**Background**

Survey and inspection crews carry small sensors over sites with no runway. They need a four-rotor electric drone that takes off and lands vertically in a small clearing. It is the short-range member of a modular family: outer wings are to be added later for longer flights, without replacing the centre of the aircraft. The buyers are professionals and expect a middle-priced tool.

**Goals**

- Carry a 1.5 kg payload and hover with it for 0.27 h (16 minutes) on one charge.
- Hover on no more than 1,420 W from a 22.2 V supply, which suits the crews' chargers.
- Give a peak thrust of at least 1.8 times the take-off weight.
- Weigh 7.5 kg ready to fly, without payload.
- Let the battery be changed between flights without removing the payload or uncovering the flight electronics.
- Break down with hand tools to pass a van door 1.25 m wide. Refitting a rotor-carrying piece must not involve connecting loose cables.
- Stop all motors by a control on the aircraft and by radio, each independent of the flight controller.

**Constraints**

- Volume: 40 aircraft a year.
- Ready to fly, it fits a space 1.7 m by 1.7 m and 0.55 m high.
- Existing payloads hang below the aircraft and are up to 150 mm deep. They are held by four M4 screws, 30 mm apart across the aircraft and 50 mm along it. They take 12 V at 2 A, a serial line and Ethernet through one 8-pin M12 connector.
- It withstands a 3 g landing with payload.
- It works in light rain and strong sun. Its outer surfaces may be 40 K away from workshop temperature.

**Design reasoning**

**1. Loads the brief sets**

I estimate 9.0 kg ready to fly, so take-off is at 10.5 kg.
- Hover: 10.5 × 9.81 / 4 = 26 N a rotor.
- Peak: 50 N a rotor, so a boom with two rotors lifts 100 N.
- Full pitch command, a boom's rear rotor at 50 N and its front one idle: 50 N × 0.556 m = 27.8 N m about the main spar, which lies 56 mm ahead of the rotors' centre.
- 3 g landing: 10.5 × 3 × 9.81 = 309 N.

**2. Rotors on booms at the wing's ends**

Four diagonal arms from the pod would also carry the rotors, but the later outer wings would then need a centre wing of their own. I put a short wing across the pod and a fore-and-aft boom at each end. One spar then serves both uses.

The rotors stand 1,000 mm apart both ways, with 20 inch (508 mm) propellers. Their discs clear the wing by 120 mm. Hover takes 0.67 N m at 3,970 rpm, or 280 W a shaft. Four shafts make 1,120 W, and motor and controller losses bring that to about 1,350 W. A 15 inch propeller of equal quality needs 20/15 times the power, about 1,800 W, and the pack would last 13 minutes. Even 19 inches take 1,420 W, and electronics and payload bring that to 1,452 W, over the brief's limit.

Each motor drives directly. It is rated 0.8 N m continuous and 1.33 N m peak, against the 0.67 N m of hover. Two 6 × 15 × 5 mm bearings carry the shaft, and a clip holds the bell against thrust. The 60 A controllers are limited to 50 A and 5,540 rpm.

**3. A spar sized by twist**

The main spar is a 40 × 38 mm carbon tube with most plies at ±45°.
- Bending at the mount: 100 N × 435 mm / 1,106 mm³ = 39 MPa.
- Twist from mount to sleeve under full pitch: 27.8 N m × 0.382 m / (24 GPa × 44,100 mm⁴) = 0.57°. The sleeve brings it to about 0.7°.

A 30 × 28 mm tube would twist 1.3° over the same length, and the rotors would tilt with it. The 40 mm tube leaves just over 3 mm of rib above and below. The thin rear spar sets the boom's angle while it is being clamped.

The boom tubes are 35 × 33.5 mm carbon. The rear one sees 50 N × 531 mm / 630 mm³ = 42 MPa.

**4. A boom that comes off without play**

Screws through the joint alone would be simplest. An M4 in a 4.5 mm hole at 12.5 mm radius lets the boom rock ±1.1°, which is too loose for a rotor. So a milled boss grips a 25 mm aluminium journal in two slit clamps.

An M5 at 4 N m pulls about 4 kN. The lug's lever makes that 9.3 kN on the journal, so each clamp holds 2 × 0.15 × 9.3 kN × 12.5 mm = 35 N m. Two hold 70 N m against 27.8. Two M4 lock screws keep a slack boom from sliding off. All four screws are reached from below, and a blind-mate plug connects as the boom slides on.

**5. Stiff seats for the motors**

Each motor sits on a 3 mm aluminium plate over a nylon box with 2 mm sides. The plate closes the box above, and the controller's finned plate closes it below. I estimate that the seat rocks at 115 Hz, above the 92 Hz of top speed.

**6. The battery leaves through the flank**

The 2.6 kg pack must lie near the rotor centre. The wing is above it there and the payload below, so top and bottom hatches both lose. It rides in a drawer out of the left flank, whose front is a flush door. Two knurled screws hold it, and it plugs itself in. Just before it leaves its channels, 113 mm out, it moves the balance 2.6 × 113 / 9.0 = 33 mm sideways, well inside the feet, whose support reaches about 150 mm out at the rotor centre.

**7. Skins for 40 aircraft a year**

- Pod, legs and fin: sintered PA12. It needs no mould, and rails, ledges and screw bosses grow with the 1.2 mm wall. Bonded joints keep each section within the printer.
- Booms and wing: ABS, vacuum-formed to a 0.9 mm wall and trimmed. The wing has no taper, so one upper and one lower mould serve both halves. Both booms use the same two shell halves.
- Bulkheads, ribs and decks: routed phenolic laminate, flat and 1.5 to 3 mm thick.
- Metal: laser-cut plates, sawn box tube, turned sleeves and milled bosses.

Laid-up carbon skins would be lighter, but they need moulds and hand work for every shape. This model still carries the extra mass. That stays open, and I report below what must change.

**8. Room for skins to grow**

ABS grows about 0.08 mm per metre and kelvin; carbon hardly moves. Over 40 K a boom shell shifts 1.7 mm at the front rotor. The shell is therefore bonded to only one of the frames on the boom's tubes and slides on the others. Its belly openings leave 3.5 mm at each end of the controllers' plates. A wing half is fast to the spars at its end rib only. Its inner end moves 1.1 mm into a 1.8 mm seam. The nylon saddle grows about 0.4 mm from the other side, which leaves 0.3 mm.

**9. Three feet**

Two splayed legs stand 336 mm apart, and a ventral fin is the third foot, so the aircraft cannot rock on uneven ground. In a 3 g landing a leg takes about 141 N. Its sideways part bends the 4 × 40 mm carbon spar with 68 N × 242 mm / 107 mm³ = 154 MPa at the socket, with the nylon left out.

**10. Power and stopping**

The pack is 22.2 V and 22 Ah. Eight MOSFETs on the distribution board feed both booms. A latch holds them on, and either the key switch or the command receiver's stop contact resets it without the flight controller. A red lamp beside the key is lit while the motors have supply. It must light on arming and go out at each stop, so that a dead lamp isn't taken for a stop. Motors have no fuses of their own, because one that blew in flight would bring the aircraft down.

**Bought in**

Motors, propellers, controllers, pack with its straps and pads, carbon tubes, pins and leg spars, flight controller, satellite receiver, radios, key switch, stop lamp, connectors, grommets, dampers, gaskets and fasteners.

**Building order**

1. Fit sockets, board, leg sockets and longerons to the front bulkhead.
2. Slide the fore body over this frame. Join the tail to the mid body and bond them on.
3. Fit legs, payload plate and flight controller.
4. Build the wing on its spars, lay in its cables, close it and bolt it down with four M5.
5. Build each boom on its boss, close the shells, then fit motors and controllers.
6. Slide on the booms, turn in the lock screws and tighten the clamps.
7. Close nose, saddle and hatch. With a pack in, check rotation and both stops without propellers, then take it out.
8. Fit propellers, then the battery.

**Service**

Controllers come out through the boom's belly with their plates. The radio comes out through the pod's belly, and the flight controller is under the saddle.

**Check against the brief**

The model that follows has neither the carbon skins nor the stiffer tubes named below, and both hold up its release.

- 1.5 kg payload: to be tested. Hover should use 26 of 50 N a rotor.
- 0.27 h: to be tested. With a payload drawing its full 24 W it should be 488 Wh × 0.8 / 1,382 W = 0.282 h, a thin margin. Propellers of 19 inches would just miss it, at 0.269 h.
- 1,420 W: to be tested. The motors should take 1,350 W; 8 W for the electronics and 24 W for the payload make 1,382 W, with no weight saved. 22.2 V: met.
- Thrust of 1.8 times weight: to be tested. 200 / 103 N = 1.94.
- 7.5 kg: missed, at an estimated 9.0 kg. The plastic skins are the price of having no laminating moulds. Laid-up carbon on booms and wing must bring the total down by at least 0.2 kg, stiffer tubes included, at the cost of moulds; over the pod it would shield the radios. Would the buyer accept 8.8 kg?
- Battery change: met. Nose, hatch, saddle and payload stay on.
- 1.25 m door: met. Pod and wing are 1,105 mm wide without booms, and a hex key for each of two screw sizes frees these.
- No loose cables at a boom: met.
- Two stops without the flight controller: met by the circuit, though both act on the same latch and MOSFETs. A broken stop lead shows only when tried, so both are tried before each flight. The lamp on the motors' supply shows the result, so that nobody tries them beside turning propellers.
- 1.7 × 1.7 × 0.55 m: met, at 1,508 × 1,508 × 465 mm.
- Payload fixing, connector and 150 mm depth: met. The plate has four M4 nuts at 30 × 50 mm and one 8-pin M12 socket, and is 188 mm above the ground.
- 3 g landing: to be tested. A touchdown at 1.5 m/s is harder, with an estimated 350 MPa in the leg spar.
- Rain: to be tested. Hatch and battery door are sealed all round, the saddle along its front and the nose joint over its upper half, and the belly has drains, but the motors are open. Both nose screws sit high, so foam all round would push the joint open at the bottom. Below the foam its groove is a gutter that empties through the seam.
- 40 K: met for the skins' gaps; the bonds are to be tested.
- Strong sun: not shown. How warm the pack and electronics get in the closed pod has to be worked out.
- Outer wings: sockets and pins are there. Their loads are still to be worked out and tested.
- 40 a year: met, with formed, printed and cut pieces. Carbon would replace eight formed skins an aircraft, or 320 a year from four moulds, under two a week from each.
- Middle price: not costed.

One weak spot remains. I estimate frame bending modes at 55 to 70 Hz and at 88 Hz, and hover turns at 66 Hz. Propellers must be balanced, and the first aircraft needs a tap test. Without payload, hover drops to 66 × √(9.0 / 10.5) = 61 Hz, and both speeds lie inside the lower band. Stiffer tubes must lift all these modes at least a tenth above 66 Hz, which takes (1.1 × 66 / 55)² = 1.7 times the stiffness. Thicker walls would add 0.7 × 0.36 kg = 0.25 kg to the spar and boom tubes and undo the saving, so stiffer fibre must do it; its grade and the tubes' weight have to be worked out.

design.py (build123d, millimetres) builds the pieces and their assembly, and ends with product, the parts list, where each made piece names the folder of its shop programs. Its other words: bodies: what moves as one, the first standing still; joins: how the copies of a body hold; joints: a tree, each at 0 in the pose drawn; cables: drawn only; order: each copy with the way it comes from, and how far; show: about six seconds of the product at work; carries: the load of its use; yearly: how many are made in a year; spec: the ratings, loads, sizes and flows of such a product; drives: what moves each axis; tools: tool points with their payload; balances: it walks, flies, swims or balances. Part 1 of 4:

FILE: design.py
"""Modular VTOL in its four-rotor build: pod, centre wing and two lift booms."""

import math
from bisect import bisect
from collections import namedtuple
from functools import cache

from build123d import *


# The span runs along x, the nose points to -y. Right and left are the aircraft's own.
RIGHT, LEFT = SIDES = (-1, 1)
ROTOR_SPACING, TRACK, AXIS_Z = 1000, 1000, 360
BOND, SEAM, PARTING = 0.18, 0.07, 0.01  # glue line on a skin; trim back of each formed edge; each boom half's stand-off
WEB, THIN, THICK = 1.5, 2, 3
CLEAR = {3: 3.4, 4: 4.5, 5: 5.5}
INSERT_LENGTH = {3: 5, 4: 6}
CLINCH_M4, BROACH_M4 = (5.4, 7.9, 2, 0.9), (6.5, 8.7, 2, 1.5)  # press nuts for metal and for laminate: shank, body, height, length of the shank
BROACH_HOLE = 6.4  # the nut's knurled shank cuts into it
RIVET_NUT = {3: (5, 9), 5: (7, 11)}  # body, length

SKIN = 0.9
BOOM_R, BOOM_NOSE, BOOM_TAIL = 40, -714, 732
TIP_FULL, OGIVE_KNEE, OGIVE_LENGTH = 9, 62, 262
SEAT_D, SEAT_TOP, SEAT_BLEND = 76, 44, 3
STUB_X, STUB_BLEND, STUB_EDGE, STUB_TAIL_R, STUB_DRAFT = 50, 7, 2, 3.5, 4
BELLY_Z, BELLY_LENGTH, BELLY_CORNER = -30, 93, 3.5  # opening for the heat plate
FITTING_THICK, FITTING_SCREWS_Y, SPIGOT = 2.5, (-8, 52), 7.5
FITTING_POCKET, FITTING_RIM = 1.4, 4  # in its back
STRIP_R, STRIP_THICK, STRIP_ANGLE, STRIP_LENGTH, STRIP_FLAT = BOOM_R - SKIN - 0.2, 0.5, 24, 900, 37.3  # laps the seams from inside; each frame has a flat for it
LINER, TIP_FRAME, TIP_RIBBON, TIP_WINDOWS = 1, 160, 15, ((24, 80), (86, 154))  # from the boom's tip

# Boom frame, from the boom's axis
TUBE_D, TUBE_BORE, TUBE_END, TUBE_Z = 35, 33.5, 452, -17
SLIP, SEAT_PLAY = 0.1, 0.2  # carbon tubes are ground this much under size; sintered and routed seats are this much over, and spigots this much under
CROSS_PIN, CROSS_PIN_LENGTH = 4, 44  # places and clocks a frame on its tube
FRAME_R, FRAME_RIM, FRAME_WEB, HUB_WALL = BOOM_R - SKIN - BOND, 4, 2, 1.6
FORMERS_Y, LOOM_Z, LOOM_SLOT = (-320, -225, 150, 290), 8, (23, 7)
BOSS_Y, BOSS_KEEL, BOSS_BORE, BOSS_SPIGOT, BOSS_CORNER = (-16, 25), 19, 31, 36, 3.5  # its front and back from the main spar; radius of its underside
CLAMP_WIDTH, CLAMP_SLIT, CLAMP_LUG, PINCH_Y, PINCH_SEAT, LOCK_SEAT, LOCK_PAD = 12, 1, 12, 19, 8.5, 18.5, (-8, 11)  # from the main spar
BOSS_BOLT_X, BOLT_ACCESS = (TUBE_D + CLAMP_WIDTH) / 2, 10
PLUG_WALL_X, PLUG_FRAME_HALF, PLUG_HUB, PIN_HUB = 36, 23.5, 6, 18
PIN_FLOOR, PIN_LAND, PIN_SLOT, PIN_RELIEF = 20, 14, 0.8, 1.4  # the rear spar only sets the boom's pitch until the clamps are tight: a short land, slotted fore and aft
HARDPOINT_Z, HARDPOINT_THICK, HARDPOINT_SIZE, HARDPOINT_SCREWS = 16, 3.04, (40, 57), (32, 48)
SHAFT_CLEAR, LEAD_SLOT, LEAD_SLOT_Y, LEAD_RIM, WAIST = 14, (17, 13, 3), 31, 3.5, 32
CRADLE_Y, CRADLE_HUB, CRADLE_HALF, CRADLE_WALL, CRADLE_DECK, CRADLE_BOSS = (TUBE_END - ROTOR_SPACING / 2, 44), 28, 19.7, 2, 1.4, (8.4, 8)  # from the rotor's axis
FIN_DEPTH, FIN_PITCH, FIN_SLOT, FIN_SLOTS = 3.5, 7.5, 6.3, 5
HEAT_PLATE, HEAT_SCREWS = (40, 86, 5), (4 * FIN_PITCH, 76)
CONTROLLER = (26, 56, 8)

# Rotor drive
MOTOR_Z = HARDPOINT_Z + HARDPOINT_THICK
MOTOR_D, MOTOR_HEIGHT, MOTOR_PCD, SHAFT_D = 58, 34, 25, 6
STATOR_Z, STATOR_STACK, STATOR_R, SLOTS, MAGNETS = 11, 14, 24.5, 24, 28
BEARING_D, BEARING_WIDTH, BEARINGS_Z = 15, 5, (0, 22)  # 696
HUB_Z, HUB_D, HUB_HEIGHT, DRIVE_PINS = 36, 24, 22, 13
BLADE_ROWS = [(7, 17, 50, 9), (25, 25, 44, 7.5), (50, 35, 33, 5.5), (84, 42, 23, 4.7), (126, 39, 16, 3.8),
              (179, 31.5, 11.5, 2.8), (226, 23, 9, 2), (246, 17, 8, 1.5), (254, 8.5, 8, 1)]  # radius, chord, twist, thickness
CAP_D, CAP_HEIGHT, CAP_COLLAR, CAP_TIP_R, CAP_THREAD, CAP_DRILL = 18, 28, 5, 2.5, 13, 16
CAP_FLATS, CAP_FLAT_HEIGHT = 16, 7  # for a 16 mm spanner
ROTORS = {"front right": (RIGHT, -1, 1, -62), "rear right": (RIGHT, 1, -1, -68), "front left": (LEFT, -1, -1, -58), "rear left": (LEFT, 1, 1, -57)}  # boom, end, hand, blade angle

WING_LE, CHORD, CHORD_Z = -126, 244, 348
WING_TE = WING_LE + CHORD
UPPER = [(0, 0), (0, 24), (55, 58), (175, 46), (CHORD, 1)]
LOWER = [(0, 0), (0, -23), (28, -22), (88, 1), (CHORD, -1.4)]
WING_TIP, ROOT_SEAM, LOWER_ROOT = TRACK / 2 - STUB_X - 0.3, 110, 70
RIB_PITCH, RIB_COUNT, RIB_END, NOSE_STRIP = 166.5, 3, 100, 6
RIBS_X = [ROOT_SEAM + WEB + k * RIB_PITCH for k in range(RIB_COUNT)]
SPAR_D, SPAR_BORE, SPAR_Y, SPAR_Z = 40, 38, -56, 361.5  # the torsion tube, as deep as the wing allows
PIN_D, PIN_BORE, REAR_SPAR_BORE, PIN_Y, PIN_Z, PIN_PROUD = 12, 10, 11, 22, 364, 20
SPARS = ((SPAR_Y, SPAR_Z, SPAR_D), (PIN_Y, PIN_Z, PIN_D))
JOURNAL_D, JOURNAL_BORE, JOURNAL_PLAY, JOURNAL_END = 25, 21, 0.08, TRACK / 2 + STUB_X + FITTING_THICK
NECK_D, NECK_BORE, SLEEVE_FLANGE, SLEEVE_SPIGOT, SLEEVE_WALL = 28, 25, 3, 30, 1.2
SPAR_END, REAR_SPAR_END = TRACK / 2 - STUB_X - 0.5 - SLEEVE_FLANGE, TRACK / 2 - PIN_FLOOR - 2
SLEEVE_PIN_X, SPAR_RING = SPAR_END - SLEEVE_SPIGOT / 2, 2.5
MOUNT_X, MOUNT_THICK, MOUNT_FOOT, MOUNT_TOE, MOUNT_STRUT, MOUNT_BOLTS_Y = 60, 9.53, 7, 6.5, 4, (-86, 44)  # four M5 on 120 x 130

# Connectors: an oblong body with a keyed nose; two M3 screws hold each flange
Connector = namedtuple("Connector", "long wide contact pitch ears signals")
MODULE, POWER = Connector(25, 15, 5, 11, 34, True), Connector(30, 15, 7, 14, 39, False)
PLUG_Y, PLUG_Z, PLUG_FLANGE, PLUG_TAIL, SOCKET_LENGTH, MOUTH_DEPTH, ENGAGED, EAR_D = -99.5, 355, 2, 9, 20, 10.5, 9.5, 8
JACK_POST, JACK_STUD = 6, 8  # between the flanges of a wing plug and its socket
BOOM_REACH, WING_REACH, BATTERY_REACH = 24, ENGAGED + JACK_POST, 15
BATTERY_LEAD, FEED_LEAD, TERMINAL_HEIGHT = Connector(28, 14, 7, 14, 0, False), Connector(24, 11, 4, 13, 0, False), 12  # on the board, with a latch in place of the flange
LATCH_WIDTH, LATCH_ARM, LATCH_BARB, LATCH_Z = 6, 1.2, 0.8, 8

WALL, TIP_WALL, BAND_WALL, BAND, LIP, COLLAR, CANT = 1.2, 1, 2.4, 14, 7, 6, 38
POD_NOSE, POD_TAIL, POD_TIP_Z, POD_FULLNESS = -530, 606, (294, 283), 2.4
POD_ROWS = [(-516, 38, 256, 333), (-478, 63, 221, 361), (-415, 75, 206, 378), (-300, 84, 193, 394), (-160, 88, 186, 400), (-90, 89, 185, 401), (0, 88, 184, 397),
            (150, 83, 183, 382), (300, 71, 182, 362), (420, 56, 191, 345), (520, 41, 216, 328), (582, 29, 238, 319), (600, 17, 259, 305)]  # station, half width, belly, spine
NOSE_SEAM, TAIL_SEAM, SEAM_GAP = -415, 190, 0.4
BODY_JOINT, CONE_JOINT, CROWN_Z = -128, 490, 378.5  # bonded joints that keep each shell within the printer
HATCH_FRONT, HATCH_BACK = (-381, 366), (-177, 378)
HATCH_GAP, HATCH_SCREW_Y = 0.6, -208
GASKET, GASKET_SQUEEZE, LEDGE, HATCH_HALF, TAB, TAB_RIB = 1.6, 0.8, 7, (41, 49), 18, 44  # 2.4 mm foam squeezed by a third
FORE_HOOP_Y, HOOPS_Y, HOOP_INSET = -275, (-45, 45), 4.5  # ribs inside the fore body and the mid body
SADDLE_FRONT, SADDLE_BACK, SADDLE_GAP, ROOT_BLEND, WING_GAP = -156, 172, 1, 12, 0.6
SADDLE_END, SADDLE_RIM = ROOT_SEAM - 1.5, 2.2  # the seam leaves room for the wing's skins to grow in the sun
SADDLE_SCREWS = [(-148, 36), (-148, 90), (-148, 144), (162, 90)]  # station, angle round the pod
SADDLE_SEAL, SADDLE_SEAL_Y = 1.5, (-141, -133)  # foam under the saddle's front lap, squeezed by a third
DRAIN_D, FORE_DRAINS, MID_DRAINS, TAIL_DRAINS = 4, (-280, -192, -146), (-95, 143, 182), (290,)  # in the belly, one to each bay

# Pod frame
RING_THICK, RING_INSET, RING_WINDOW, RING_WINDOW_Z = 1.21, 1.7, (128, 108, 28), 290
NOSE_SEAL, NOSE_RING_INSET, NOSE_COLLAR = (1.6, 4.6), 5.7, 8.5  # the foam's edges, the nose ring's edge and the nose cap's bore, all inset from the paint
NOSE_SCREWS, NOSE_STUDS = (30, 354), (26, 227)
STUD_D, STUD_LENGTH, STUD_CONE, STUD_TIP, STUD_THREAD, STUD_BAR_D = 8, 14, 8, 3, 6, 2
FRONT_BULKHEAD_Y, TAIL_BULKHEAD_Y, LEG_FRAME_TOP = -138, 415, 258
LONGERON, LONGERON_WALL, LONGERON_CORNER, LONGERON_TOP, LONGERON_Y = (15, 20), 1.5, 2, 333, (-141, 156)  # box tube
LIGHTENING_D, LIGHTENING_PITCH, LIGHTENING_RUN = 10, 18, (-122, 135)  # through a longeron's sides, except under the wing bolts
CUFF, CUFF_WALL = 14, 2.5  # takes the rear end of each longeron
TAIL_SCREWS, TAIL_FLANGE, TAIL_LUG, DRIVER_HOLE = ((40, 208), (50, 345)), 5, 10, 9
POD_SOCKETS = (31, 374)
CABLE_HOLE_D, SIGNAL_HOLE, PAYLOAD_HOLE, LEAD_HOLES = 14, (0, 356), (0, 212), ((-60, 265), (-60, 283))
DECK_Y, DECK, DECK_TOP = 96, (133, 43), LONGERON_TOP + THIN
AVIONICS, DAMPERS, DAMPER, DAMPER_D, DAMPER_NECK = (84, 42), (70, 28), 10, 11, 6.4
AUTOPILOT, PORTS_X = (54, 39, 17), (-16, -8, 0, 8, 16)
BOARD, BOARD_MID, BOARD_Z, BOARD_SCREWS, BOARD_THICK, BOARD_CORNER, STANDOFF = (84, 90), 7, 295, (75, 81), 2, 3, 6  # upright on the front bulkhead; its middle lies above its origin
BOARD_STRIP = 11  # it runs on to the left by this much, for a row of plugs
BATTERY_PINS_Y, FEED_PADS_X, FEED_PADS_Y, TERMINAL_HOLE = -29, 19.5, 44, 5  # the middle of each terminal, on the board
PLUG_ROW = (BOARD[0] + BOARD_STRIP) / 2
BOARD_PLUGS = {"autopilot": (24.5, -31), "radio": (-36, 18), "payload": (PLUG_ROW, 4.5), "receiver": (PLUG_ROW, 29.5), "switch": (PLUG_ROW, 44.5), "lamp": (PLUG_ROW, 17)}
RADIO, RECEIVER, JACK_Y = (24, 52, 12), (20, 40, 8), 14
RADIO_PLATE, RADIO_PLATE_SCREWS, RADIO_SCREWS, RADIO_LEDGE = (HEAT_PLATE[0], 110, HEAT_PLATE[2]), (HEAT_SCREWS[0], 100), 36, 3  # let into the belly, with its fins outside
RADIO_AT, RECEIVER_AT, SATELLITE_AT = Pos(0, -345, 202.5) * Rot(-6, 0, 0), Pos(0, -240, 204), Pos(0, 250, 347)
SATELLITE, GROUND_PLANE, GROUND_PLANE_THICK, SHELF = (40, 15), 70, 0.46, 30
SWITCH_AT, SWITCH_WELL, SWITCH_PAD, SWITCH_LENGTH, PANEL_THREAD, PANEL_LENGTH = (-300, 0), 2, 2, 24, 12, 14  # station and angle on the left flank, sunk flush; M12 x 1
LAMP_AT, LAMP_LENGTH = (-250, 0), 20  # beside the key, in the same kind of seat
PAYLOAD_PLATE, PAYLOAD_Z, PAYLOAD_SCREWS, PAYLOAD_SOCKET_Y = (62, 140), 190, (48, 126), 44
GIMBAL_HOLES, GIMBAL_Y = (30, 50), -10  # four M4

# Battery: it lies in a drawer that slides out of the left flank, between the feet
BATTERY, BATTERY_Y, OUTLET, OUTLET_X = (100, 220, 75), 30, (18, 20, 26), 35  # the outlet holds the pack's fuse
STRAP, STRAP_THICK, STRAP_PITCH, STRAP_SLOT_X = 20, 1.5, 120, 38
TRAY_TOP, TRAY_WALL, TRAY_SIDE, TRAY_CORNER, TRAY_END = 230, 1.5, 242, 265, 305  # floor, wall, and the heights of sides, corners and ends
RUNNER, RAIL_PLAY, RAIL_MOUTH = 5, 0.5, 60
TRAY_Y = [BATTERY_Y + end * (BATTERY[1] / 2 + 1 + TRAY_WALL) for end in SIDES]
RAILS_Y = [y + end * (RUNNER + RAIL_PLAY) for y, end in zip(TRAY_Y, SIDES)]
BAY, DOOR = ((-104.5, RAILS_Y[1]), (224, 311), 2), ((-122, 170), (217, 318), 8)  # front and back, sill and top, corner
DOOR_SCREWS = [(-113, -10), (159, -10)]  # station, angle round the pod
LINK_X, LINK_Y, LINK_Z, LINK_HEIGHT, HORN = -10, -94, 274, 52, 4  # the blind-mate plug on the drawer

LEG_SPLAY, LEG_FOOT_X = 29, 168
LEG_ROWS = [(-3, -72, -44, 5), (3, -96, -41, 6), (15, -122, -42, 6.6), (35, -139, -45, 7), (120, -175, -59, 9), (240, -226, -78, 12)]  # along the leg, leading edge, trailing edge, thickness
FIN_ROWS = [(0, 648, 690, 5), (14, 624, 690, 5.5), (60, 566, 668, 7), (160, 443, 612, 10.5), (205, 388, 587, 12), (255, 380, 560, 12)]  # foot
CREASE, BLADE_WALL = 0.68, 1.1
LEG_HOLLOW, LEG_WEB, FIN_HOLLOW, FIN_WEB, FIN_WEBS = (25, 218), 4, (25, 184), 1.2, (0.33, 0.56)  # the fin's webs by share of the chord
LEG_SPAR, LEG_SPAR_FOOT, LEG_SPAR_ROOT = 4, (14, -98, -80), (-181, -141)  # thickness; lower end and its edges; edges at the socket's mouth
SOCKET, SOCKET_WALL, TANG_PLAY = (15, 50), 2, 0.15  # box tube
LEG_SOCKET_AT, LEG_SOCKET_DEPTH, LEG_SOCKET_SUNK, LEG_BOLTS = 242, 38, 2, (30,)
FIN_SOCKET_AT, FIN_SOCKET_DEPTH, FIN_BOLTS = 208, 28, (7, 21)

ON_BASE = (Align.CENTER, Align.CENTER, Align.MIN)
HANGING = (Align.CENTER, Align.CENTER, Align.MAX)
UP, DOWN, AFT, FORWARD = (0, 0, 1), (0, 0, -1), (0, 1, 0), (0, -1, 0)


def facing(origin, way, across=None):
    return Location(Plane(origin, x_dir=across, z_dir=way))


def station(y):
    """The plane across the aircraft at y; its normal points forward."""
    return Plane.XZ.offset(-y)


def pairs(*spots):
    return [(side * x, y) for x, y in spots for side in SIDES]


def corners(width, length, y=0):
    return pairs((width / 2, y - length / 2), (width / 2, y + length / 2))


def oblong(size, grow=0):
    return size.long + 2 * grow, size.wide + 2 * grow


def ears(size):
    return [side * size.ears / 2 for side in SIDES]


def blend(xs, ys, x):
    """A smooth curve through the points (xs, ys) that never overshoots them."""
    steps = [b - a for a, b in zip(xs, xs[1:])]
    rates = [(b - a) / h for a, b, h in zip(ys, ys[1:], steps)]
    slopes = [rates[0], *(3 * (g + h) / ((2 * h + g) / p + (h + 2 * g) / q) if p * q > 0 else 0 for p, q, g, h in zip(rates, rates[1:], steps, steps[1:])), rates[-1]]
    k = min(max(bisect(xs, x) - 1, 0), len(steps) - 1)
    t, h = (x - xs[k]) / steps[k], steps[k]
    return (1 + 2 * t) * (1 - t) ** 2 * ys[k] + t * (1 - t) ** 2 * h * slopes[k] + t * t * (3 - 2 * t) * ys[k + 1] + t * t * (t - 1) * h * slopes[k + 1]


def faired(rows, count):
    """Rows at even steps along the outline that the given rows describe."""
    run = [0]
    for a, b in zip(rows, rows[1:]):
        run.append(run[-1] + math.hypot(b[0] - a[0], max(abs(v - u) for u, v in zip(a[1:], b[1:]))))
    return [[blend(run, column, run[-1] * k / count) for column in zip(*rows)] for k in range(count + 1)]


# ---------------------------------------------------------------- outer shapes

def foil_curve(side, inset=0, run_out=0):
    """Points of the wing's upper (1) or lower (-1) surface from the nose back, inset from the paint."""
    curve = Edge.make_bezier(*[(WING_LE + s, z) for s, z in (UPPER if side > 0 else LOWER)])
    spots = [*((k / 20) ** 2 for k in range(20)), 0.96, 1]
    points = [curve.position_at(t) + curve.tangent_at(t).cross(Vector(0, 0, side)) * inset for t in spots]
    return points + [points[-1] + curve.tangent_at(1) * run_out] * bool(run_out)


@cache
def foil(inset=0):
    """The wing's section; an inset one ends short of the trailing edge, where the skins meet."""
    with BuildSketch() as section:
        with BuildLine():
            top, under = (foil_curve(side, inset)[:-1 if inset else None] for side in (1, -1))
            curve = Spline(*top[:0:-1], *under)
            Line(curve @ 0, curve @ 1)
        make_face()
    return section.sketch


@cache
def stub_section(inset=0):
    """The wing's section with a round trailing edge, as the boom carries it."""
    centre, r = Vector(WING_TE - STUB_TAIL_R, 2), STUB_TAIL_R - inset
    top, under = (foil_curve(side, inset)[:-3] for side in (1, -1))
    tail = [centre + Vector(r, 0).rotate(Axis.Z, a) for a in (-90, -50, -10, 30, 66)]
    lead = [under[-1] + (tail[0] - under[-1]) * f for f in (0.5, 0.8, 0.93)]
    leave = [tail[-1] + (top[-1] - tail[-1]) * f for f in (0.07, 0.2, 0.5)]
    return Face(Wire([Edge.make_spline([*under[6:], *lead, *tail, *leave, *top[:0:-1], *under[:6]], periodic=True)]))


def ogive(tip, way, inset):
    r = BOOM_R - inset
    return (tip + way * inset, 0), (tip + way * inset, TIP_FULL - inset), (tip + way * (OGIVE_KNEE + inset), r), (tip + way * OGIVE_LENGTH, r)


@cache
def boom_body(inset=0):
    """The boom with its two motor seats and the wing stub on its +x side; the seats run on past their rims."""
    root = 15
    with BuildPart() as body:
        with BuildSketch(Plane.XY.rotated((0, 0, 90))):
            with BuildLine():
                nose, tail = Bezier(*ogive(BOOM_NOSE, 1, inset)), Bezier(*ogive(BOOM_TAIL, -1, inset))
                Line(nose @ 1, tail @ 1)
                Line(nose @ 0, tail @ 0)
            make_face()
        revolve(axis=Axis.Y)
        with Locations((0, -ROTOR_SPACING / 2), (0, ROTOR_SPACING / 2)):
            Cylinder(SEAT_D / 2 - inset, SEAT_TOP + 8, rotation=(0, 0, 180), align=ON_BASE)
        fillet([e for e in body.edges() if e.bounding_box().size.Z > 10 and 10 < e.bounding_box().size.Y < SEAT_D + 1], SEAT_BLEND + inset)
        flare = (STUB_X - root) * math.tan(math.radians(STUB_DRAFT))
        loft([Plane.YZ.offset(x) * Pos(0, CHORD_Z - AXIS_Z) * stub_section(i) for x, i in ((root, inset - flare), (STUB_X - inset, inset))], ruled=True)
        fillet([e for e in body.edges() if e.length > CHORD and BOOM_R / 3 < e.bounding_box().min.X < STUB_X - 5], STUB_BLEND + inset)
        fillet(body.faces().filter_by(Plane.YZ).sort_by(Axis.X)[-1].edges(), STUB_EDGE - inset)
    return body.part


def pod_turn(y):
    return math.acos(1 - 2 * (y - POD_NOSE) / (POD_TAIL - POD_NOSE))


def pod_station(turn):
    return POD_NOSE + (POD_TAIL - POD_NOSE) * (1 - math.cos(turn)) / 2


@cache
def pod_lines(inset):
    """Side line, belly line and spine of the pod, inset from the paint."""
    turns, lines = [0, *(pod_turn(row[0]) for row in POD_ROWS), math.pi], []
    for column, ends, outward in ((1, (0, 0), 1), (2, POD_TIP_Z, -1), (3, POD_TIP_Z, 1)):
        sizes = [ends[0], *(row[column] for row in POD_ROWS), ends[1]]
        point = lambda turn: Vector(pod_station(turn), blend(turns, sizes, turn))
        line = []
        for turn in (math.pi * k / 160 for k in range(161)):
            way = (point(turn + 0.001) - point(turn - 0.001)).normalized()
            line.append(point(turn) + Vector(way.Y, -way.X) * inset * outward)
        lines.append(([p.X for p in line], [p.Y for p in line]))
    return lines


@cache
def pod_size(y, inset=0):
    return [blend(*line, y) for line in pod_lines(inset)]


def pod_point(y, angle, inset=0):
    half, belly, spine = pod_size(y, inset)
    c, s = math.cos(math.radians(angle)), math.sin(math.radians(angle))
    r = (abs(c) ** POD_FULLNESS + abs(s) ** POD_FULLNESS) ** (-1 / POD_FULLNESS)
    return Vector(half * r * c, y, (spine + belly) / 2 + (spine - belly) / 2 * r * s)


def on_pod(y, angle, inset=0):
    """A place on the pod's skin, with z pointing out of it and y running aft."""
    along, around = pod_point(y + 1, angle) - pod_point(y - 1, angle), pod_point(y, angle + 1) - pod_point(y, angle - 1)
    out = along.cross(around).normalized()
    return facing(pod_point(y, angle, inset), out, along.cross(out))


def pod_outline(y, inset=0):
    points = [pod_point(y, 18 * k - 63, inset) for k in range(20)]
    return Face(Wire([Edge.make_spline([(p.X, p.Z) for p in points], periodic=True, parameters=list(range(21)))]))


@cache
def pod_body(inset, front=None, back=None):
    """The pod between two stations; an end that is left out is the closed nose or tail."""
    a, b = pod_turn(front or POD_NOSE + inset + 0.1), pod_turn(back or POD_TAIL - inset - 0.2)
    rows = [(y := pod_station(a + (b - a) * k / 60), *pod_size(y, inset)) for k in range(61)]
    return Solid.make_loft([station(y) * pod_outline(y, inset).outer_wire() for y, *_ in faired(rows, 14 if front and back else 18)])


def pod_prism(y, inset, front, back):
    """The pod's section at y, drawn straight between two stations."""
    return Solid.extrude(station(front) * pod_outline(y, inset), (0, back - front, 0))


@cache
def blade_body(rows):
    """A leg or fin along z: a round nose, flat flanks, and a bevel from the crease to the trailing edge."""
    sections = []
    for z, front, back, thick in faired(rows, 22):
        t, shoulder, crease = thick / 2, front + (back - front) / 4, front + (back - front) * CREASE
        nose = Edge.make_bezier((-t, shoulder, z), (-t, front, z), (0, front - (shoulder - front) / 3, z), (t, front, z), (t, shoulder, z))
        flanks = Wire.make_polygon([(t, shoulder, z), (t, crease, z), (0.8, back, z), (-0.8, back, z), (-t, crease, z), (-t, shoulder, z)], close=False)
        sections.append(Wire([nose, *flanks.edges()]))
    return Solid.make_loft(sections)


# ---------------------------------------------------------------- boom

SPAR_AT, PIN_AT, PLUG_AT = (SPAR_Y, SPAR_Z - AXIS_Z), (PIN_Y, PIN_Z - AXIS_Z), (PLUG_Y, PLUG_Z - AXIS_Z)
FITTING_SCREWS = [(y, PIN_AT[1]) for y in FITTING_SCREWS_Y]
STUB_HOLES = [(SPAR_AT, NECK_D + 1.5), (PIN_AT, PIN_D + 1), *((at, SPIGOT + 0.5) for at in FITTING_SCREWS)]
STUB_SLOTS = [oblong(MODULE, 1.75), (MODULE.ears + EAR_D + 1.5, EAR_D + 1.5)]  # the plug is changed through its opening
BOSS_PINS_Y, PIN_PIN_Y, CRADLE_PIN_Y = (PLUG_Y - SPAR_Y, BOSS_Y[1] + BOSS_SPIGOT / 2), (PIN_HUB + FRAME_WEB) / 4, CRADLE_Y[0] - CRADLE_HUB / 2
FRONT_PINS_Y, REAR_PINS_Y = (-ROTOR_SPACING / 2 - CRADLE_PIN_Y, PLUG_Y), (SPAR_Y + BOSS_PINS_Y[1], PIN_Y + PIN_PIN_Y, ROTOR_SPACING / 2 + CRADLE_PIN_Y)
TUBE_PINS_Y = [*FRONT_PINS_Y, *REAR_PINS_Y]
PIN_HOLE = CROSS_PIN + 0.1


def across_tube(y):
    return facing((0, y, TUBE_Z), (1, 0, 0))


@cache
def belly_openings():
    with BuildSketch() as openings:
        with Locations(*[(end * ROTOR_SPACING / 2, BELLY_Z - 10) for end in SIDES]):
            RectangleRounded(BELLY_LENGTH, 20, BELLY_CORNER)
    return openings.sketch


@cache
def make_left_boom_shell():
    with BuildPart() as shell:
        add(boom_body())
        add(boom_body(SKIN), mode=Mode.SUBTRACT)
        split(bisect_by=Plane.YZ.offset(SEAM))
        split(bisect_by=Plane.XY.offset(SEAT_TOP), keep=Keep.BOTTOM)
        with BuildSketch(Plane.YZ):
            add(belly_openings())
            for at, d in STUB_HOLES:
                with Locations(at):
                    Circle(d / 2)
            with Locations(PLUG_AT):
                for slot in STUB_SLOTS:
                    SlotOverall(*slot)
        extrude(amount=STUB_X + 1, mode=Mode.SUBTRACT)
        with Locations((BOSS_BOLT_X, SPAR_Y), (BOSS_BOLT_X, SPAR_Y + PINCH_Y)):
            Cylinder(BOLT_ACCESS / 2, BOOM_R, align=HANGING, mode=Mode.SUBTRACT)
    return shell.part


def make_right_boom_shell():
    return mirror(make_left_boom_shell(), Plane.YZ)


def make_seam_strip():
    """Built on the boom's axis, under the upper seam."""
    with BuildPart() as strip:
        with BuildSketch(Plane.YZ.rotated((0, -STRIP_ANGLE / 2, 0))):
            with Locations((0, STRIP_R)):
                Rectangle(STRIP_LENGTH, STRIP_THICK, align=(Align.CENTER, Align.MAX))
        revolve(axis=Axis.Y, revolution_arc=STRIP_ANGLE)
    return strip.part


def make_tip_frame():
    """Laps the seam round one end of a boom, and keeps both shells round there. The boom's tip is at the origin."""
    with BuildPart() as frame:
        with BuildSketch(Plane.XY.rotated((0, 0, 90))):
            with BuildLine():
                outside, inside = Bezier(*ogive(0, 1, SKIN + BOND)), Bezier(*ogive(0, 1, SKIN + BOND + LINER))
                Line(outside @ 0, inside @ 0)
                Line(outside @ 1, inside @ 1)
            make_face()
        revolve(axis=Axis.Y)
        split(bisect_by=station(TIP_FRAME))
        for front, back in TIP_WINDOWS:
            with Locations(*pairs(((TIP_RIBBON + BOOM_R) / 2, (front + back) / 2))):
                Box(BOOM_R, back - front, 2 * BOOM_R, mode=Mode.SUBTRACT)
    return frame.part


def outer_fitting(side):
    """Closes the boom's outer stub; an outer wing would plug into the spar and onto the pin."""
    with BuildPart() as fitting:
        extrude(Plane.YZ * Pos(0, CHORD_Z - AXIS_Z) * stub_section(), FITTING_THICK, dir=(side, 0, 0))
        with BuildSketch(Plane.YZ):
            add(Pos(0, CHORD_Z - AXIS_Z) * foil(FITTING_RIM))
            with Locations((RIB_END - FITTING_RIM, 0)):
                Rectangle(CHORD, CHORD, align=(Align.MIN, Align.CENTER), mode=Mode.SUBTRACT)
            for at, d in STUB_HOLES:
                with Locations(at):
                    Circle(d / 2 + FITTING_RIM / 2, mode=Mode.SUBTRACT)
        extrude(amount=side * FITTING_POCKET, mode=Mode.SUBTRACT)
        with BuildSketch(Plane.YZ):
            for at, d in ((SPAR_AT, JOURNAL_D), (PIN_AT, PIN_D)):
                with Locations(at):
                    Circle(d / 2 + 0.2)
        extrude(amount=side * FITTING_THICK, mode=Mode.SUBTRACT)
        with Locations(*[facing((side * FITTING_THICK, *at), (side, 0, 0)) for at in FITTING_SCREWS]):
            CounterSinkHole(CLEAR[3] / 2, 3.36, FITTING_THICK, 90)
    return fitting.part


def make_left_outer_fitting():
    return outer_fitting(LEFT)


def make_right_outer_fitting():
    return outer_fitting(RIGHT)


@cache
def former_face(window_floor=LOOM_Z - 4):
    """A disc in the boom, with a hole for the tube and a window for the cables."""
    with BuildSketch() as window:
        Circle(FRAME_R - FRAME_RIM)
        with Locations((0, window_floor)):
            Rectangle(2 * BOOM_R, 2 * BOOM_R, align=(Align.CENTER, Align.MAX), mode=Mode.SUBTRACT)
        fillet(window.vertices(), 3)
    with BuildSketch() as disc:
        Circle(FRAME_R)
        Rectangle(2 * BOOM_R, 2 * STRIP_FLAT, mode=Mode.INTERSECT)
        add(window.sketch, mode=Mode.SUBTRACT)
        with Locations((0, TUBE_Z)):
            Circle((TUBE_D + SEAT_PLAY) / 2, mode=Mode.SUBTRACT)
    return disc.sketch


@cache
def side_windows(top):
    """Lighten a disc on both sides of the tube."""
    with BuildSketch() as windows:
        Circle(FRAME_R - FRAME_RIM)
        Rectangle(2 * (CRADLE_HALF + FRAME_WEB), 2 * BOOM_R, mode=Mode.SUBTRACT)
        with Locations((0, top)):
            Rectangle(2 * BOOM_R, 2 * BOOM_R, align=(Align.CENTER, Align.MIN), mode=Mode.SUBTRACT)
        fillet(windows.vertices(), 3)
    return windows.sketch


def light_former_face():
    return former_face() - side_windows(LOOM_Z - 7)


def make_boom_former():
    with BuildPart() as former:
        extrude(light_former_face(), WEB)
    return former.part


@cache
def keel_face():
    """The boss's body in the front view: as wide and as high as the tubes, which butt against it."""
    with BuildSketch() as face:
        with Locations((0, TUBE_Z - TUBE_D / 2 + BOSS_KEEL)):
            Circle(BOSS_KEEL)
            Rectangle(2 * BOSS_KEEL, BOSS_KEEL, align=(Align.CENTER, Align.MIN))
        with Locations((0, TUBE_Z + TUBE_D / 2)):
            Rectangle(TUBE_D, 2 * TUBE_D, align=(Align.CENTER, Align.MAX), mode=Mode.INTERSECT)
    return face.sketch


@cache
def clamp_face():
    """Seen along the span, about the spar: a ring with the pinch bolt's lugs behind it and the lock screw's pad beneath."""
    (front, back), (toe, heel) = BOSS_Y, LOCK_PAD
    with BuildSketch() as face:
        with BuildLine():
            crown = CenterArc((0, 0), -front, 180, math.degrees(math.asin(CLAMP_LUG / -front)) - 180)
            Polyline(crown @ 1, (back, CLAMP_LUG), (back, -PINCH_SEAT), (heel, -PINCH_SEAT), (heel, -LOCK_SEAT), (toe, -LOCK_SEAT), (front, -PINCH_SEAT), crown @ 0)
        make_face()
        fillet([v for v in face.vertices() if 0 < v.X < back - 1 and v.Y > 1 - LOCK_SEAT], BOSS_CORNER)
    return face.sketch


def make_boom_boss():
    """Joins the boom's two tubes, and grips the spar's journal in two slit clamps."""
    (front, back), z, half = BOSS_Y, SPAR_AT[1], TUBE_D / 2 + CLAMP_WIDTH
    with BuildPart() as boss:
        extrude(station(back) * keel_face(), back - front, dir=FORWARD)
        for x in (-half, TUBE_D / 2):
            extrude(Plane.YZ.offset(x) * Pos(0, z) * clamp_face(), CLAMP_WIDTH, dir=(1, 0, 0))
        with Locations(*[facing((0, y, TUBE_Z), (0, end, 0)) for y, end in zip(BOSS_Y, SIDES)]):
            Cylinder((TUBE_BORE - SEAT_PLAY) / 2, BOSS_SPIGOT, align=ON_BASE)
        chamfer([edge for k in (0, -1) for edge in boss.edges().group_by(Axis.Y)[k]], 0.5)
        with Locations(facing((0, 0, TUBE_Z), AFT)):
            Hole(BOSS_BORE / 2)
        with Locations(*[facing((side * half, 0, z), (side, 0, 0)) for side in SIDES]):
            CounterSinkHole(JOURNAL_D / 2, JOURNAL_D / 2 + 0.5, half, 90)
        with Locations((0, back / 2, z)):
            Box(2 * half, back, CLAMP_SLIT, mode=Mode.SUBTRACT)
        with Locations(*[(side * BOSS_BOLT_X, PINCH_Y, z) for side in SIDES]):
            Cylinder(2.5, CLAMP_LUG, align=ON_BASE, mode=Mode.SUBTRACT)
            Cylinder(CLEAR[5] / 2, PINCH_SEAT, align=HANGING, mode=Mode.SUBTRACT)
        with Locations(*[(side * BOSS_BOLT_X, 0, z) for side in SIDES]):
            Cylinder(2, LOCK_SEAT, align=HANGING, mode=Mode.SUBTRACT)
        with Locations(*[across_tube(y) for y in BOSS_PINS_Y]):
            Cylinder(PIN_HOLE / 2, TUBE_D, mode=Mode.SUBTRACT)
    return boss.part


def tube_hub(front, back):
    with BuildPart() as hub:
        with BuildSketch(station(back)):
            with Locations((0, TUBE_Z)):
                Circle((TUBE_D + SEAT_PLAY) / 2 + HUB_WALL)
                Circle((TUBE_D + SEAT_PLAY) / 2, mode=Mode.SUBTRACT)
        extrude(amount=back - front)
    return hub.part


def pin_holes(*stations):
    with BuildPart() as holes:
        with Locations(*[across_tube(y) for y in stations]):
            Cylinder((CROSS_PIN + SEAT_PLAY) / 2, CROSS_PIN_LENGTH)
    return holes.part


def make_plug_frame():
    """Carries the boom's blind-mate plug on its +x side, between two discs."""
    half, z = PLUG_FRAME_HALF, PLUG_AT[1]
    with BuildPart() as frame:
        add(tube_hub(-half, half))
        for way in (UP, DOWN):  # between its ends the hub is a strap on each side, which takes the cross pin
            with Locations(facing((0, 0, TUBE_Z + way[2] * PLUG_HUB), way, (1, 0, 0))):
                Box(2 * TUBE_D, 2 * (half - PLUG_HUB), TUBE_D, align=ON_BASE, mode=Mode.SUBTRACT)
        for y in (FRAME_WEB - half, half):
            extrude(station(y) * former_face(), FRAME_WEB)
        with BuildSketch(Plane.YZ.offset(PLUG_WALL_X - THICK)):
            with Locations((0, z)):
                Rectangle(2 * half, 20)
                SlotOverall(*oblong(MODULE, 3.5))
        extrude(amount=THICK)
        with Locations(*[facing((PLUG_WALL_X, ear, z), (1, 0, 0)) for ear in ears(MODULE)]):
            Cylinder(3.6, 7, align=HANGING)
            Hole(2, 7)
        with BuildSketch(Plane.YZ.offset(PLUG_WALL_X)):
            with Locations((0, z)):
                SlotOverall(*oblong(MODULE, 0.5))
        extrude(amount=-THICK, mode=Mode.SUBTRACT)
        add(pin_holes(0), mode=Mode.SUBTRACT)
    return frame.part


def make_pin_frame():
    """Takes the rear spar's end on its +x side, the outer pin on the other, and the screws of the outer fitting. It is turned round in the left boom."""
    half, z, root, barrel = STUB_X - SKIN - BOND, PIN_AT[1], PIN_FLOOR - HUB_WALL, PIN_D / 2 + 2
    posts = [y - PIN_Y for y in FITTING_SCREWS_Y]
    with BuildPart() as frame:
        extrude(station(FRAME_WEB / 2) * former_face(15), FRAME_WEB)
        add(tube_hub(-PIN_HUB / 2, PIN_HUB / 2))
        for side in SIDES:
            with BuildSketch(Plane.XY.offset(z)):
                Polygon(*[(side * x, y) for x, y in ((root, -barrel), (half - 7, posts[0]), (half, posts[0]), (half, posts[1]), (half - 7, posts[1]), (root, barrel))[::side]], align=None)
            extrude(amount=HUB_WALL / 2, both=True)
        with Locations(*[facing((side * half, 0, z), (side, 0, 0)) for side in SIDES]):
            Cylinder(barrel, half - root, align=HANGING)
        with Locations(*[facing((side * half, y, z), (side, 0, 0)) for y in posts for side in SIDES]):
            Cylinder(5, 9, align=HANGING)
            Cylinder(SPIGOT / 2, STUB_X - half, align=ON_BASE)
            Hole(2, 8)
        with Locations(facing((-half, 0, z), (-1, 0, 0))):
            CounterSinkHole((PIN_D + SEAT_PLAY) / 2, PIN_D / 2 + 0.6, half - PIN_FLOOR, 90)
        with Locations(facing((half, 0, z), (1, 0, 0))):
            CounterSinkHole((PIN_D + PIN_RELIEF) / 2, PIN_D / 2 + 1.1, half - PIN_FLOOR - PIN_LAND, 90)
        with BuildSketch(Plane.YZ.offset(PIN_FLOOR)):
            with Locations((0, z)):
                SlotCenterToCenter(PIN_SLOT, PIN_D + SEAT_PLAY)
        extrude(amount=PIN_LAND + 1, mode=Mode.SUBTRACT)
        add(pin_holes(-PIN_PIN_Y, PIN_PIN_Y), mode=Mode.SUBTRACT)
    return frame.part


def make_motor_cradle():
    """A box on the tube's end, which the hardpoint closes above and the heat plate below. Built about the rotor's axis, with the boom's tip toward +y.

    With its tube the station rocks at about 115 Hz, over the rotor's top speed of 92 Hz.
    """
    (root, end), (boss, deep), tail = CRADLE_Y, CRADLE_BOSS, CRADLE_Y[0] - CRADLE_HUB
    with BuildPart() as cradle:
        with BuildSketch(station(root + FRAME_WEB)):
            add(former_face(HARDPOINT_Z + 3))
            add(side_windows(HARDPOINT_Z), mode=Mode.SUBTRACT)
            with Locations((0, TUBE_Z)):  # the tube's stop
                Circle(TUBE_D / 2 + 1)
                Circle(TUBE_BORE / 2 - 5, mode=Mode.SUBTRACT)
            with Locations((0, LOOM_Z)):
                SlotOverall(*LOOM_SLOT, mode=Mode.SUBTRACT)
        extrude(amount=FRAME_WEB)
        add(tube_hub(tail, root))
        with BuildSketch(Plane.YZ.offset(CRADLE_HALF - CRADLE_WALL), Plane.YZ.offset(-CRADLE_HALF)):
            Polygon((tail, TUBE_Z - 6), (root, BELLY_Z), (end, BELLY_Z), (end, HARDPOINT_Z), (root, HARDPOINT_Z), (tail, TUBE_Z + 6), align=None)
        extrude(amount=CRADLE_WALL)
        with Locations((0, end - CRADLE_DECK / 2, BELLY_Z)):
            Box(2 * CRADLE_HALF, CRADLE_DECK, HARDPOINT_Z - BELLY_Z, align=ON_BASE)
        with Locations((0, root, HARDPOINT_Z)):  # the deck, from the disc to the hardpoint's inner screws
            Box(2 * CRADLE_HALF, -HARDPOINT_SCREWS[1] / 2 - root, CRADLE_DECK, align=(Align.CENTER, Align.MIN, Align.MAX))
        with Locations(*[(x, y, HARDPOINT_Z) for x, y in corners(*HARDPOINT_SCREWS)]):
            Cylinder(boss / 2, deep, align=HANGING)
            Hole(2, deep)
        for x, y in corners(*HEAT_SCREWS):  # each foot fills a corner between two walls
            wall = end if y > 0 else root
            with Locations((x, y, BELLY_Z)):
                Cylinder(boss / 2, deep, align=ON_BASE)
            with Locations((x, (y + wall) / 2, BELLY_Z)):
                Box(boss, abs(wall - y), deep, align=ON_BASE)
        with Locations(*[facing((x, y, BELLY_Z), DOWN) for x, y in corners(*HEAT_SCREWS)]):
            Hole(2, deep)
        add(pin_holes(CRADLE_PIN_Y), mode=Mode.SUBTRACT)
    return cradle.part


MOTOR_SCREWS = corners(*[MOTOR_PCD * math.sqrt(0.5)] * 2)  # four M3 on a 25 mm circle


@cache
def hardpoint_face():
    with BuildSketch() as face:
        RectangleRounded(*HARDPOINT_SIZE, 4)
        with Locations((0, LEAD_SLOT_Y)):
            RectangleRounded(*[size + 2 * LEAD_RIM for size in LEAD_SLOT[:2]], LEAD_SLOT[2] + LEAD_RIM)
            RectangleRounded(*LEAD_SLOT, mode=Mode.SUBTRACT)
        Circle(SHAFT_CLEAR / 2, mode=Mode.SUBTRACT)
        with Locations(*pairs((WAIST / 2 + 6, 0))):
            SlotOverall(HARDPOINT_SCREWS[1] - 14, 12, rotation=90, mode=Mode.SUBTRACT)
        with Locations(*MOTOR_SCREWS, *corners(*HARDPOINT_SCREWS)):
            Circle(CLEAR[3] / 2, mode=Mode.SUBTRACT)
    return face.sketch


def make_motor_hardpoint():
    with BuildPart() as plate:
        extrude(hardpoint_face(), HARDPOINT_THICK)
    return plate.part


FIN_SLOTS_X = [FIN_PITCH * (k - (FIN_SLOTS - 1) / 2) for k in range(FIN_SLOTS)]
HEAT_HOLES, RADIO_HOLES = corners(*HEAT_SCREWS), [(0, end * RADIO_SCREWS / 2) for end in SIDES]
RADIO_PLATE_HOLES = corners(*RADIO_PLATE_SCREWS) + RADIO_HOLES


def finned_plate(size, holes):
    """What it cools lies on the flat face at z = 0; the fins stand in the rotors' wash, and the screws' heads between them."""
    width, length, thick = size
    with BuildPart() as plate:
        Box(width, length, thick, align=ON_BASE)
        with Locations(*[(x, 0, thick) for x in FIN_SLOTS_X]):
            Box(FIN_SLOT, length, FIN_DEPTH, align=HANGING, mode=Mode.SUBTRACT)
        with Locations(*holes):
            Hole(CLEAR[3] / 2)
    return plate.part


def make_heat_plate():
    return finned_plate(HEAT_PLATE, HEAT_HOLES)


def make_radio_plate():
    return finned_plate(RADIO_PLATE, RADIO_PLATE_HOLES)


# ---------------------------------------------------------------- rotor drive

def make_motor_base():
    with BuildPart() as base:
        Cylinder(22, 5, align=ON_BASE)
        Cylinder(9.5, BEARINGS_Z[1] + BEARING_WIDTH, align=ON_BASE)
        Hole(BEARING_D / 2 - 1)
        with Locations(*[(0, 0, z) for z in BEARINGS_Z]):
            Cylinder(BEARING_D / 2, BEARING_WIDTH, align=ON_BASE, mode=Mode.SUBTRACT)
        with Locations(*MOTOR_SCREWS):
            Hole(1.5)
        with Locations((15.5, 0), (-15.5, 0), (0, -15.5)):
            Hole(4.5)
    return base.part


@cache
def stator_teeth():
    with BuildSketch() as teeth:
        Circle(15)
        with PolarLocations(19, SLOTS):
            Rectangle(9, 2.2)
        with PolarLocations(STATOR_R - 0.7, SLOTS):
            Rectangle(1.2, 4.6)
        Circle(9.5, mode=Mode.SUBTRACT)
    return teeth.sketch


def make_motor_stator():
    with BuildPart() as stator:
        extrude(Plane.XY.offset(STATOR_Z) * stator_teeth(), STATOR_STACK)
    return stator.part


def make_motor_windings():
    with BuildPart() as windings:
        with BuildSketch(Plane.XY.offset(STATOR_Z - 3)):
            Circle(22.8)
            Circle(15.5, mode=Mode.SUBTRACT)
            with PolarLocations(20.5, SLOTS, start_angle=180 / SLOTS):
                Rectangle(6, 0.6, mode=Mode.SUBTRACT)
        extrude(amount=STATOR_STACK + 6)
        extrude(Plane.XY.offset(STATOR_Z) * stator_teeth(), STATOR_STACK, mode=Mode.SUBTRACT)
    return windings.part


def make_motor_bell():
    r, shaft, top = MOTOR_D / 2, SHAFT_D / 2, BEARINGS_Z[1] + BEARING_WIDTH
    with BuildPart() as bell:
        with BuildSketch(Plane.XZ):
            Polygon((0, -2.5), (shaft, -2.5), (shaft, -0.75), (2.5, -0.75), (2.5, 0), (shaft, 0), (shaft, top), (4.2, top), (4.2, 30), (r - 1.8, 29), (r - 1.8, 7), (r, 7),
                    (r, 30), (r - 4, MOTOR_HEIGHT - 1), (9, MOTOR_HEIGHT), (9, HUB_Z), (shaft, HUB_Z), (shaft, HUB_Z + HUB_HEIGHT + 11), (0, HUB_Z + HUB_HEIGHT + 11), align=None)
        revolve(axis=Axis.Z)
        with BuildSketch(Plane.XY.offset(STATOR_Z)):
            with PolarLocations(STATOR_R + 1.7, MAGNETS):
                Rectangle(2.4, 4.6)
        extrude(amount=STATOR_STACK)
        with Locations((0, 0, MOTOR_HEIGHT)), PolarLocations(17.5, 6):
            Hole(5.5, 6)
        with Locations(*[(side * DRIVE_PINS / 2, 0, HUB_Z) for side in SIDES]):
            Cylinder(1.5, 4, align=ON_BASE)
    return bell.part


def ring(outside, bore, height):
    with BuildPart() as part:
        Cylinder(outside / 2, height, align=ON_BASE)
        Hole(bore / 2)
    return part.part


def make_motor_bearing():
    return ring(BEARING_D, 9, BEARING_WIDTH)


def make_motor_bearing_ring():
    return ring(8.9, SHAFT_D, BEARING_WIDTH)


def make_motor_clip():
    with BuildPart() as clip:
        add(ring(8.8, 5, 0.7))
        with Locations((4, 0)):
            Box(8, 4.2, 2, mode=Mode.SUBTRACT)
    return clip.part

def propeller(hand):
    """hand 1 turns anticlockwise seen from above."""
    shape = [(-0.6, 0), (-0.3, 0.48), (0, 0.75), (0.22, 0.68), (0.36, 0.36), (0.4, 0), (0.34, -0.25), (0.15, -0.28), (-0.15, -0.18), (-0.6, -0.14)]
    sections = []
    for r, chord, twist, thick in faired(BLADE_ROWS, 16):
        points = [Vector(0, hand * (u + 0.1) * chord, v * thick).rotate(Axis.X, hand * twist) + Vector(r, 0, HUB_HEIGHT / 2 + r / 80) for u, v in shape]
        sections.append(Wire([Edge.make_spline(points, parameters=list(range(len(points)))), Edge.make_line(points[-1], points[0])]))
    blade = Solid.make_loft(sections)
    with BuildPart() as prop:
        Cylinder(HUB_D / 2, HUB_HEIGHT, rotation=(0, 0, 90), align=ON_BASE)
        fillet(prop.edges().filter_by(GeomType.CIRCLE), 1.5)
        with PolarLocations(0, 2):
            add(blade)
        Hole(SHAFT_D / 2 + 0.05)
        with Locations(*[facing((side * DRIVE_PINS / 2, 0, 0), DOWN) for side in SIDES]):
            Hole(1.55, 5)
    return prop.part


def make_anticlockwise_propeller():
    return propeller(1)


def make_clockwise_propeller():
    return propeller(-1)


@cache
def cap_profile():
    """From the tip down to the collar: a round point and an ogive."""
    r, rise = CAP_D / 2, CAP_HEIGHT - CAP_TIP_R - CAP_COLLAR
    flank = (rise ** 2 + r ** 2 - CAP_TIP_R ** 2) / (2 * (r - CAP_TIP_R))
    centre, tip = Vector(r - flank, CAP_COLLAR), Vector(0, CAP_HEIGHT - CAP_TIP_R)
    meet = tip + (tip - centre).normalized() * CAP_TIP_R
    with BuildLine() as profile:
        RadiusArc((0, CAP_HEIGHT), meet, CAP_TIP_R)
        RadiusArc(meet, (r, CAP_COLLAR), flank)
    return profile.edges()


def make_propeller_cap():
    point = 2.5 / math.tan(math.radians(59))
    with BuildPart() as cap:
        with BuildSketch(Plane.XZ):
            with BuildLine():
                add(cap_profile())
                Polyline((CAP_D / 2, CAP_COLLAR), (CAP_D / 2, 0), (3, 0), (3, CAP_THREAD), (2.5, CAP_THREAD), (2.5, CAP_DRILL), (0, CAP_DRILL + point), (0, CAP_HEIGHT))
            make_face()
        revolve(axis=Axis.Z)
        with Locations(*pairs(((CAP_FLATS + CAP_D) / 2, 0))):
            Box(CAP_D, CAP_D, CAP_FLAT_HEIGHT, align=ON_BASE, mode=Mode.SUBTRACT)
    return cap.part


def make_speed_controller():
    with BuildPart() as unit:
        Box(*CONTROLLER, align=ON_BASE)
        fillet(unit.edges().filter_by(Axis.Z), 2)
        with Locations(*[facing((side * 6, 0, CONTROLLER[2] + 4), AFT) for side in SIDES]):
            Cylinder(5, 20)
    return unit.part


# ---------------------------------------------------------------- wing

def skin_face(side):
    """The skins meet at the nose; at the trailing edge a bead of adhesive fills the last 0.5 mm between them."""
    with BuildSketch() as section:
        with BuildLine():
            paint, inside = (Spline(*foil_curve(side, inset, 3)) for inset in (0, SKIN))
            Line(paint @ 0, inside @ 0)
            Line(paint @ 1, inside @ 1)
        make_face()
        with Locations((WING_TE, side * SEAM)):
            Rectangle(2 * CHORD, CHORD, align=(Align.MAX, Align.MIN if side > 0 else Align.MAX), mode=Mode.INTERSECT)
    return section.sketch


SKIN_SPAN = {1: WING_TIP - ROOT_SEAM - 0.3, -1: WING_TIP - LOWER_ROOT}


def make_upper_wing_skin():
    with BuildPart() as skin:
        extrude(Plane.YZ * skin_face(1), SKIN_SPAN[1] / 2, both=True)
    return skin.part


def make_lower_wing_skin():
    with BuildPart() as skin:
        extrude(Plane.YZ * skin_face(-1), SKIN_SPAN[-1] / 2, both=True)
    return skin.part


@cache
def rib_face():
    with BuildSketch() as face:
        add(foil(SKIN + BOND))
        with Locations((RIB_END, 0)):
            Rectangle(CHORD, CHORD, align=(Align.MIN, Align.CENTER), mode=Mode.SUBTRACT)
        for y, z, d in (*((y, z, d + SEAT_PLAY) for y, z, d in SPARS), (55, 362, 20), (80, 358, 12), *((PLUG_Y + ear, PLUG_Z, CLEAR[3]) for ear in ears(MODULE))):
            with Locations((y, z - CHORD_Z)):
                Circle(d / 2, mode=Mode.SUBTRACT)
        with Locations((PLUG_Y, PLUG_Z - CHORD_Z)):
            SlotOverall(*oblong(MODULE, 0.1), mode=Mode.SUBTRACT)
        with Locations((-10, 16)):
            SlotOverall(40, 29, mode=Mode.SUBTRACT)
    return face.sketch


def make_wing_rib():
    with BuildPart() as rib:
        extrude(rib_face(), WEB)
    return rib.part


def make_leading_edge_strip():
    """Laps the seam between the wing's skins, from rib to rib."""
    with BuildPart() as strip:
        with BuildSketch(Plane.YZ):
            add(foil(SKIN + BOND))
            add(foil(SKIN + BOND + LINER), mode=Mode.SUBTRACT)
            with Locations((WING_LE + NOSE_STRIP, 0)):
                Rectangle(CHORD, CHORD, align=(Align.MIN, Align.CENTER), mode=Mode.SUBTRACT)
        extrude(amount=(RIB_PITCH - WEB) / 2 - 0.3, both=True)
    return strip.part


@cache
def root_rib_face():
    """Hangs on both spars under the saddle, and stiffens the lower skin's inner edge."""
    seats, front = [(y, z - CHORD_Z, d) for y, z, d in SPARS], SPAR_Y - SPAR_D / 2 - SPAR_RING
    with BuildSketch() as face:
        Polygon((front, -30), (RIB_END + 6, -30), (RIB_END + 6, 4), seats[1][:2], (front, seats[0][1]), align=None)
        add(foil(SKIN + BOND), mode=Mode.INTERSECT)
        for y, z, d in seats:
            with Locations((y, z)):
                Circle(d / 2 + SPAR_RING)
        fillet([v for v in face.vertices() if v.Y > seats[0][1] and SPAR_Y < v.X < RIB_END / 2], 2)
        for y, z, d in seats:
            with Locations((y, z)):
                Circle((d + SEAT_PLAY) / 2, mode=Mode.SUBTRACT)
    return face.sketch


def make_root_rib():
    with BuildPart() as rib:
        extrude(root_rib_face(), WEB)
    return rib.part


MOUNT_SEATS = [(y, z - LONGERON_TOP, d) for y, z, d in SPARS]


@cache
def mount_face():
    """Seen along the span, with the longeron's top at y = 0: a triangle that takes the main spar's torque to both bolts, with a post for the rear spar."""
    (main_y, main_z, _), (rear_y, rear_z, _) = MOUNT_SEATS
    (front, back), r = MOUNT_BOLTS_Y, SPAR_D / 2 + SPAR_RING
    heel = Vector(back - MOUNT_TOE, MOUNT_FOOT)
    reach = Vector(main_y, main_z) - heel
    slope = reach.normalized().rotate(Axis.Z, -math.degrees(math.asin(r / reach.length)))
    crown = heel + slope * reach.dot(slope)
    with BuildSketch() as window:
        inner = crown + slope.rotate(Axis.Z, 90) * MOUNT_STRUT
        Polygon((main_y, main_z), (main_y + main_z - MOUNT_STRUT, MOUNT_STRUT), inner - slope * ((inner.Y - MOUNT_STRUT) / slope.Y), inner, align=None)
        with Locations((main_y, main_z)):
            Circle(r, mode=Mode.SUBTRACT)
        fillet(window.vertices(), 2.5)
    with BuildSketch() as face:
        Polygon((front - MOUNT_TOE, 0), (back + MOUNT_TOE, 0), (back + MOUNT_TOE, MOUNT_FOOT), heel, crown, (main_y - r, main_z), (main_y - r, MOUNT_FOOT), (front - MOUNT_TOE, MOUNT_FOOT), align=None)
        with Locations((main_y, main_z)):
            Circle(r)
        with Locations((rear_y, rear_z)):
            Circle(PIN_D / 2 + SPAR_RING + 0.5)
            Rectangle(2 * MOUNT_STRUT, rear_z, align=(Align.CENTER, Align.MAX))
        fillet([v for v in face.vertices() if 1 < v.Y < main_z - 1], 2)
        add(window.sketch, mode=Mode.SUBTRACT)
        for y, z, d in MOUNT_SEATS:
            with Locations((y, z)):
                Circle(d / 2, mode=Mode.SUBTRACT)
    return face.sketch


def make_wing_mount():
    with BuildPart() as mount:
        extrude(mount_face(), MOUNT_THICK)
        for y, z, d in MOUNT_SEATS:
            with Locations((y, z, MOUNT_THICK)):
                CounterSinkHole(d / 2, d / 2 + 0.5, MOUNT_THICK, 90)
        with Locations(*[facing((y, MOUNT_FOOT, MOUNT_THICK / 2), AFT) for y in MOUNT_BOLTS_Y]):
            Hole(CLEAR[5] / 2, MOUNT_FOOT)
        with Locations(facing((*MOUNT_SEATS[0][:2], MOUNT_THICK / 2), (1, 0, 0))):
            Cylinder(PIN_HOLE / 2, SPAR_D + 4 * SPAR_RING, mode=Mode.SUBTRACT)
    return mount.part


# Along the sleeve, from its mouth
SLEEVE_HOLES, SLEEVE_PIN = [JOURNAL_END - TRACK / 2 + side * BOSS_BOLT_X for side in SIDES], JOURNAL_END - SLEEVE_PIN_X
SLEEVE_SHOULDER, SLEEVE_SEAT = SLEEVE_HOLES[1] + CLAMP_WIDTH / 2, JOURNAL_END - SPAR_END
SLEEVE_LENGTH, SPIGOT_D = SLEEVE_SEAT + SLEEVE_SPIGOT, SPAR_BORE - SEAT_PLAY
SLEEVE_STEPS = ((JOURNAL_D - JOURNAL_PLAY, SLEEVE_SHOULDER), (NECK_D, SLEEVE_SEAT - SLEEVE_FLANGE), (SPAR_D - SLIP, SLEEVE_SEAT), (SPIGOT_D, SLEEVE_LENGTH))  # diameter, end
SLEEVE_BORES = ((JOURNAL_BORE, SLEEVE_SHOULDER + 3), (NECK_BORE, SLEEVE_SEAT), (SPIGOT_D - 2 * SLEEVE_WALL, SLEEVE_LENGTH))


def stepped(steps):
    """The outline of a turned piece from its diameters and the end of each."""
    return [(d / 2, z) for (d, end), start in zip(steps, (0, *(end for _, end in steps))) for z in (start, end)]


def make_spar_sleeve():
    """Bonded and pinned in the spar's end. The boom clamps on its journal, against the shoulder; the bore is the socket for an outer wing."""
    with BuildPart() as sleeve:
        with BuildSketch(Plane.XZ):
            Polygon(*stepped(SLEEVE_BORES)[::-1], *stepped(SLEEVE_STEPS), align=None)
        revolve(axis=Axis.Z)
        chamfer([sleeve.edges().group_by(Axis.Z)[k].sort_by(SortBy.RADIUS)[-1] for k in (0, -1)], 0.5)
        with Locations(*[facing((0, 0, z), (1, 0, 0)) for z in SLEEVE_HOLES]):
            Cylinder(CLEAR[4] / 2, JOURNAL_D, align=ON_BASE, mode=Mode.SUBTRACT)
        with Locations(facing((0, 0, SLEEVE_PIN), AFT)):
            Cylinder(PIN_HOLE / 2, SPAR_D, mode=Mode.SUBTRACT)
    return sleeve.part


def carbon_tube(d, bore, ends, pins=()):
    """Along z between two ends; the holes for its cross pins run along x."""
    with BuildPart() as tube:
        with Locations((0, 0, ends[1])):
            Cylinder((d - SLIP) / 2, ends[1] - ends[0], align=HANGING)
            chamfer(tube.edges().filter_by(GeomType.CIRCLE), 0.3)
            Hole(bore / 2)
        for z in pins:
            with Locations(facing((0, 0, z), (1, 0, 0))):
                Cylinder(PIN_HOLE / 2, d, mode=Mode.SUBTRACT)
    return tube.part


def make_main_spar():
    return carbon_tube(SPAR_D, SPAR_BORE, (-SPAR_END, SPAR_END), [side * x for side in SIDES for x in (MOUNT_X, SLEEVE_PIN_X)])


def make_rear_spar():
    return carbon_tube(PIN_D, REAR_SPAR_BORE, (-REAR_SPAR_END, REAR_SPAR_END))


def make_outer_pin():
    return carbon_tube(PIN_D, PIN_BORE, (PIN_FLOOR, STUB_X + FITTING_THICK + PIN_PROUD))
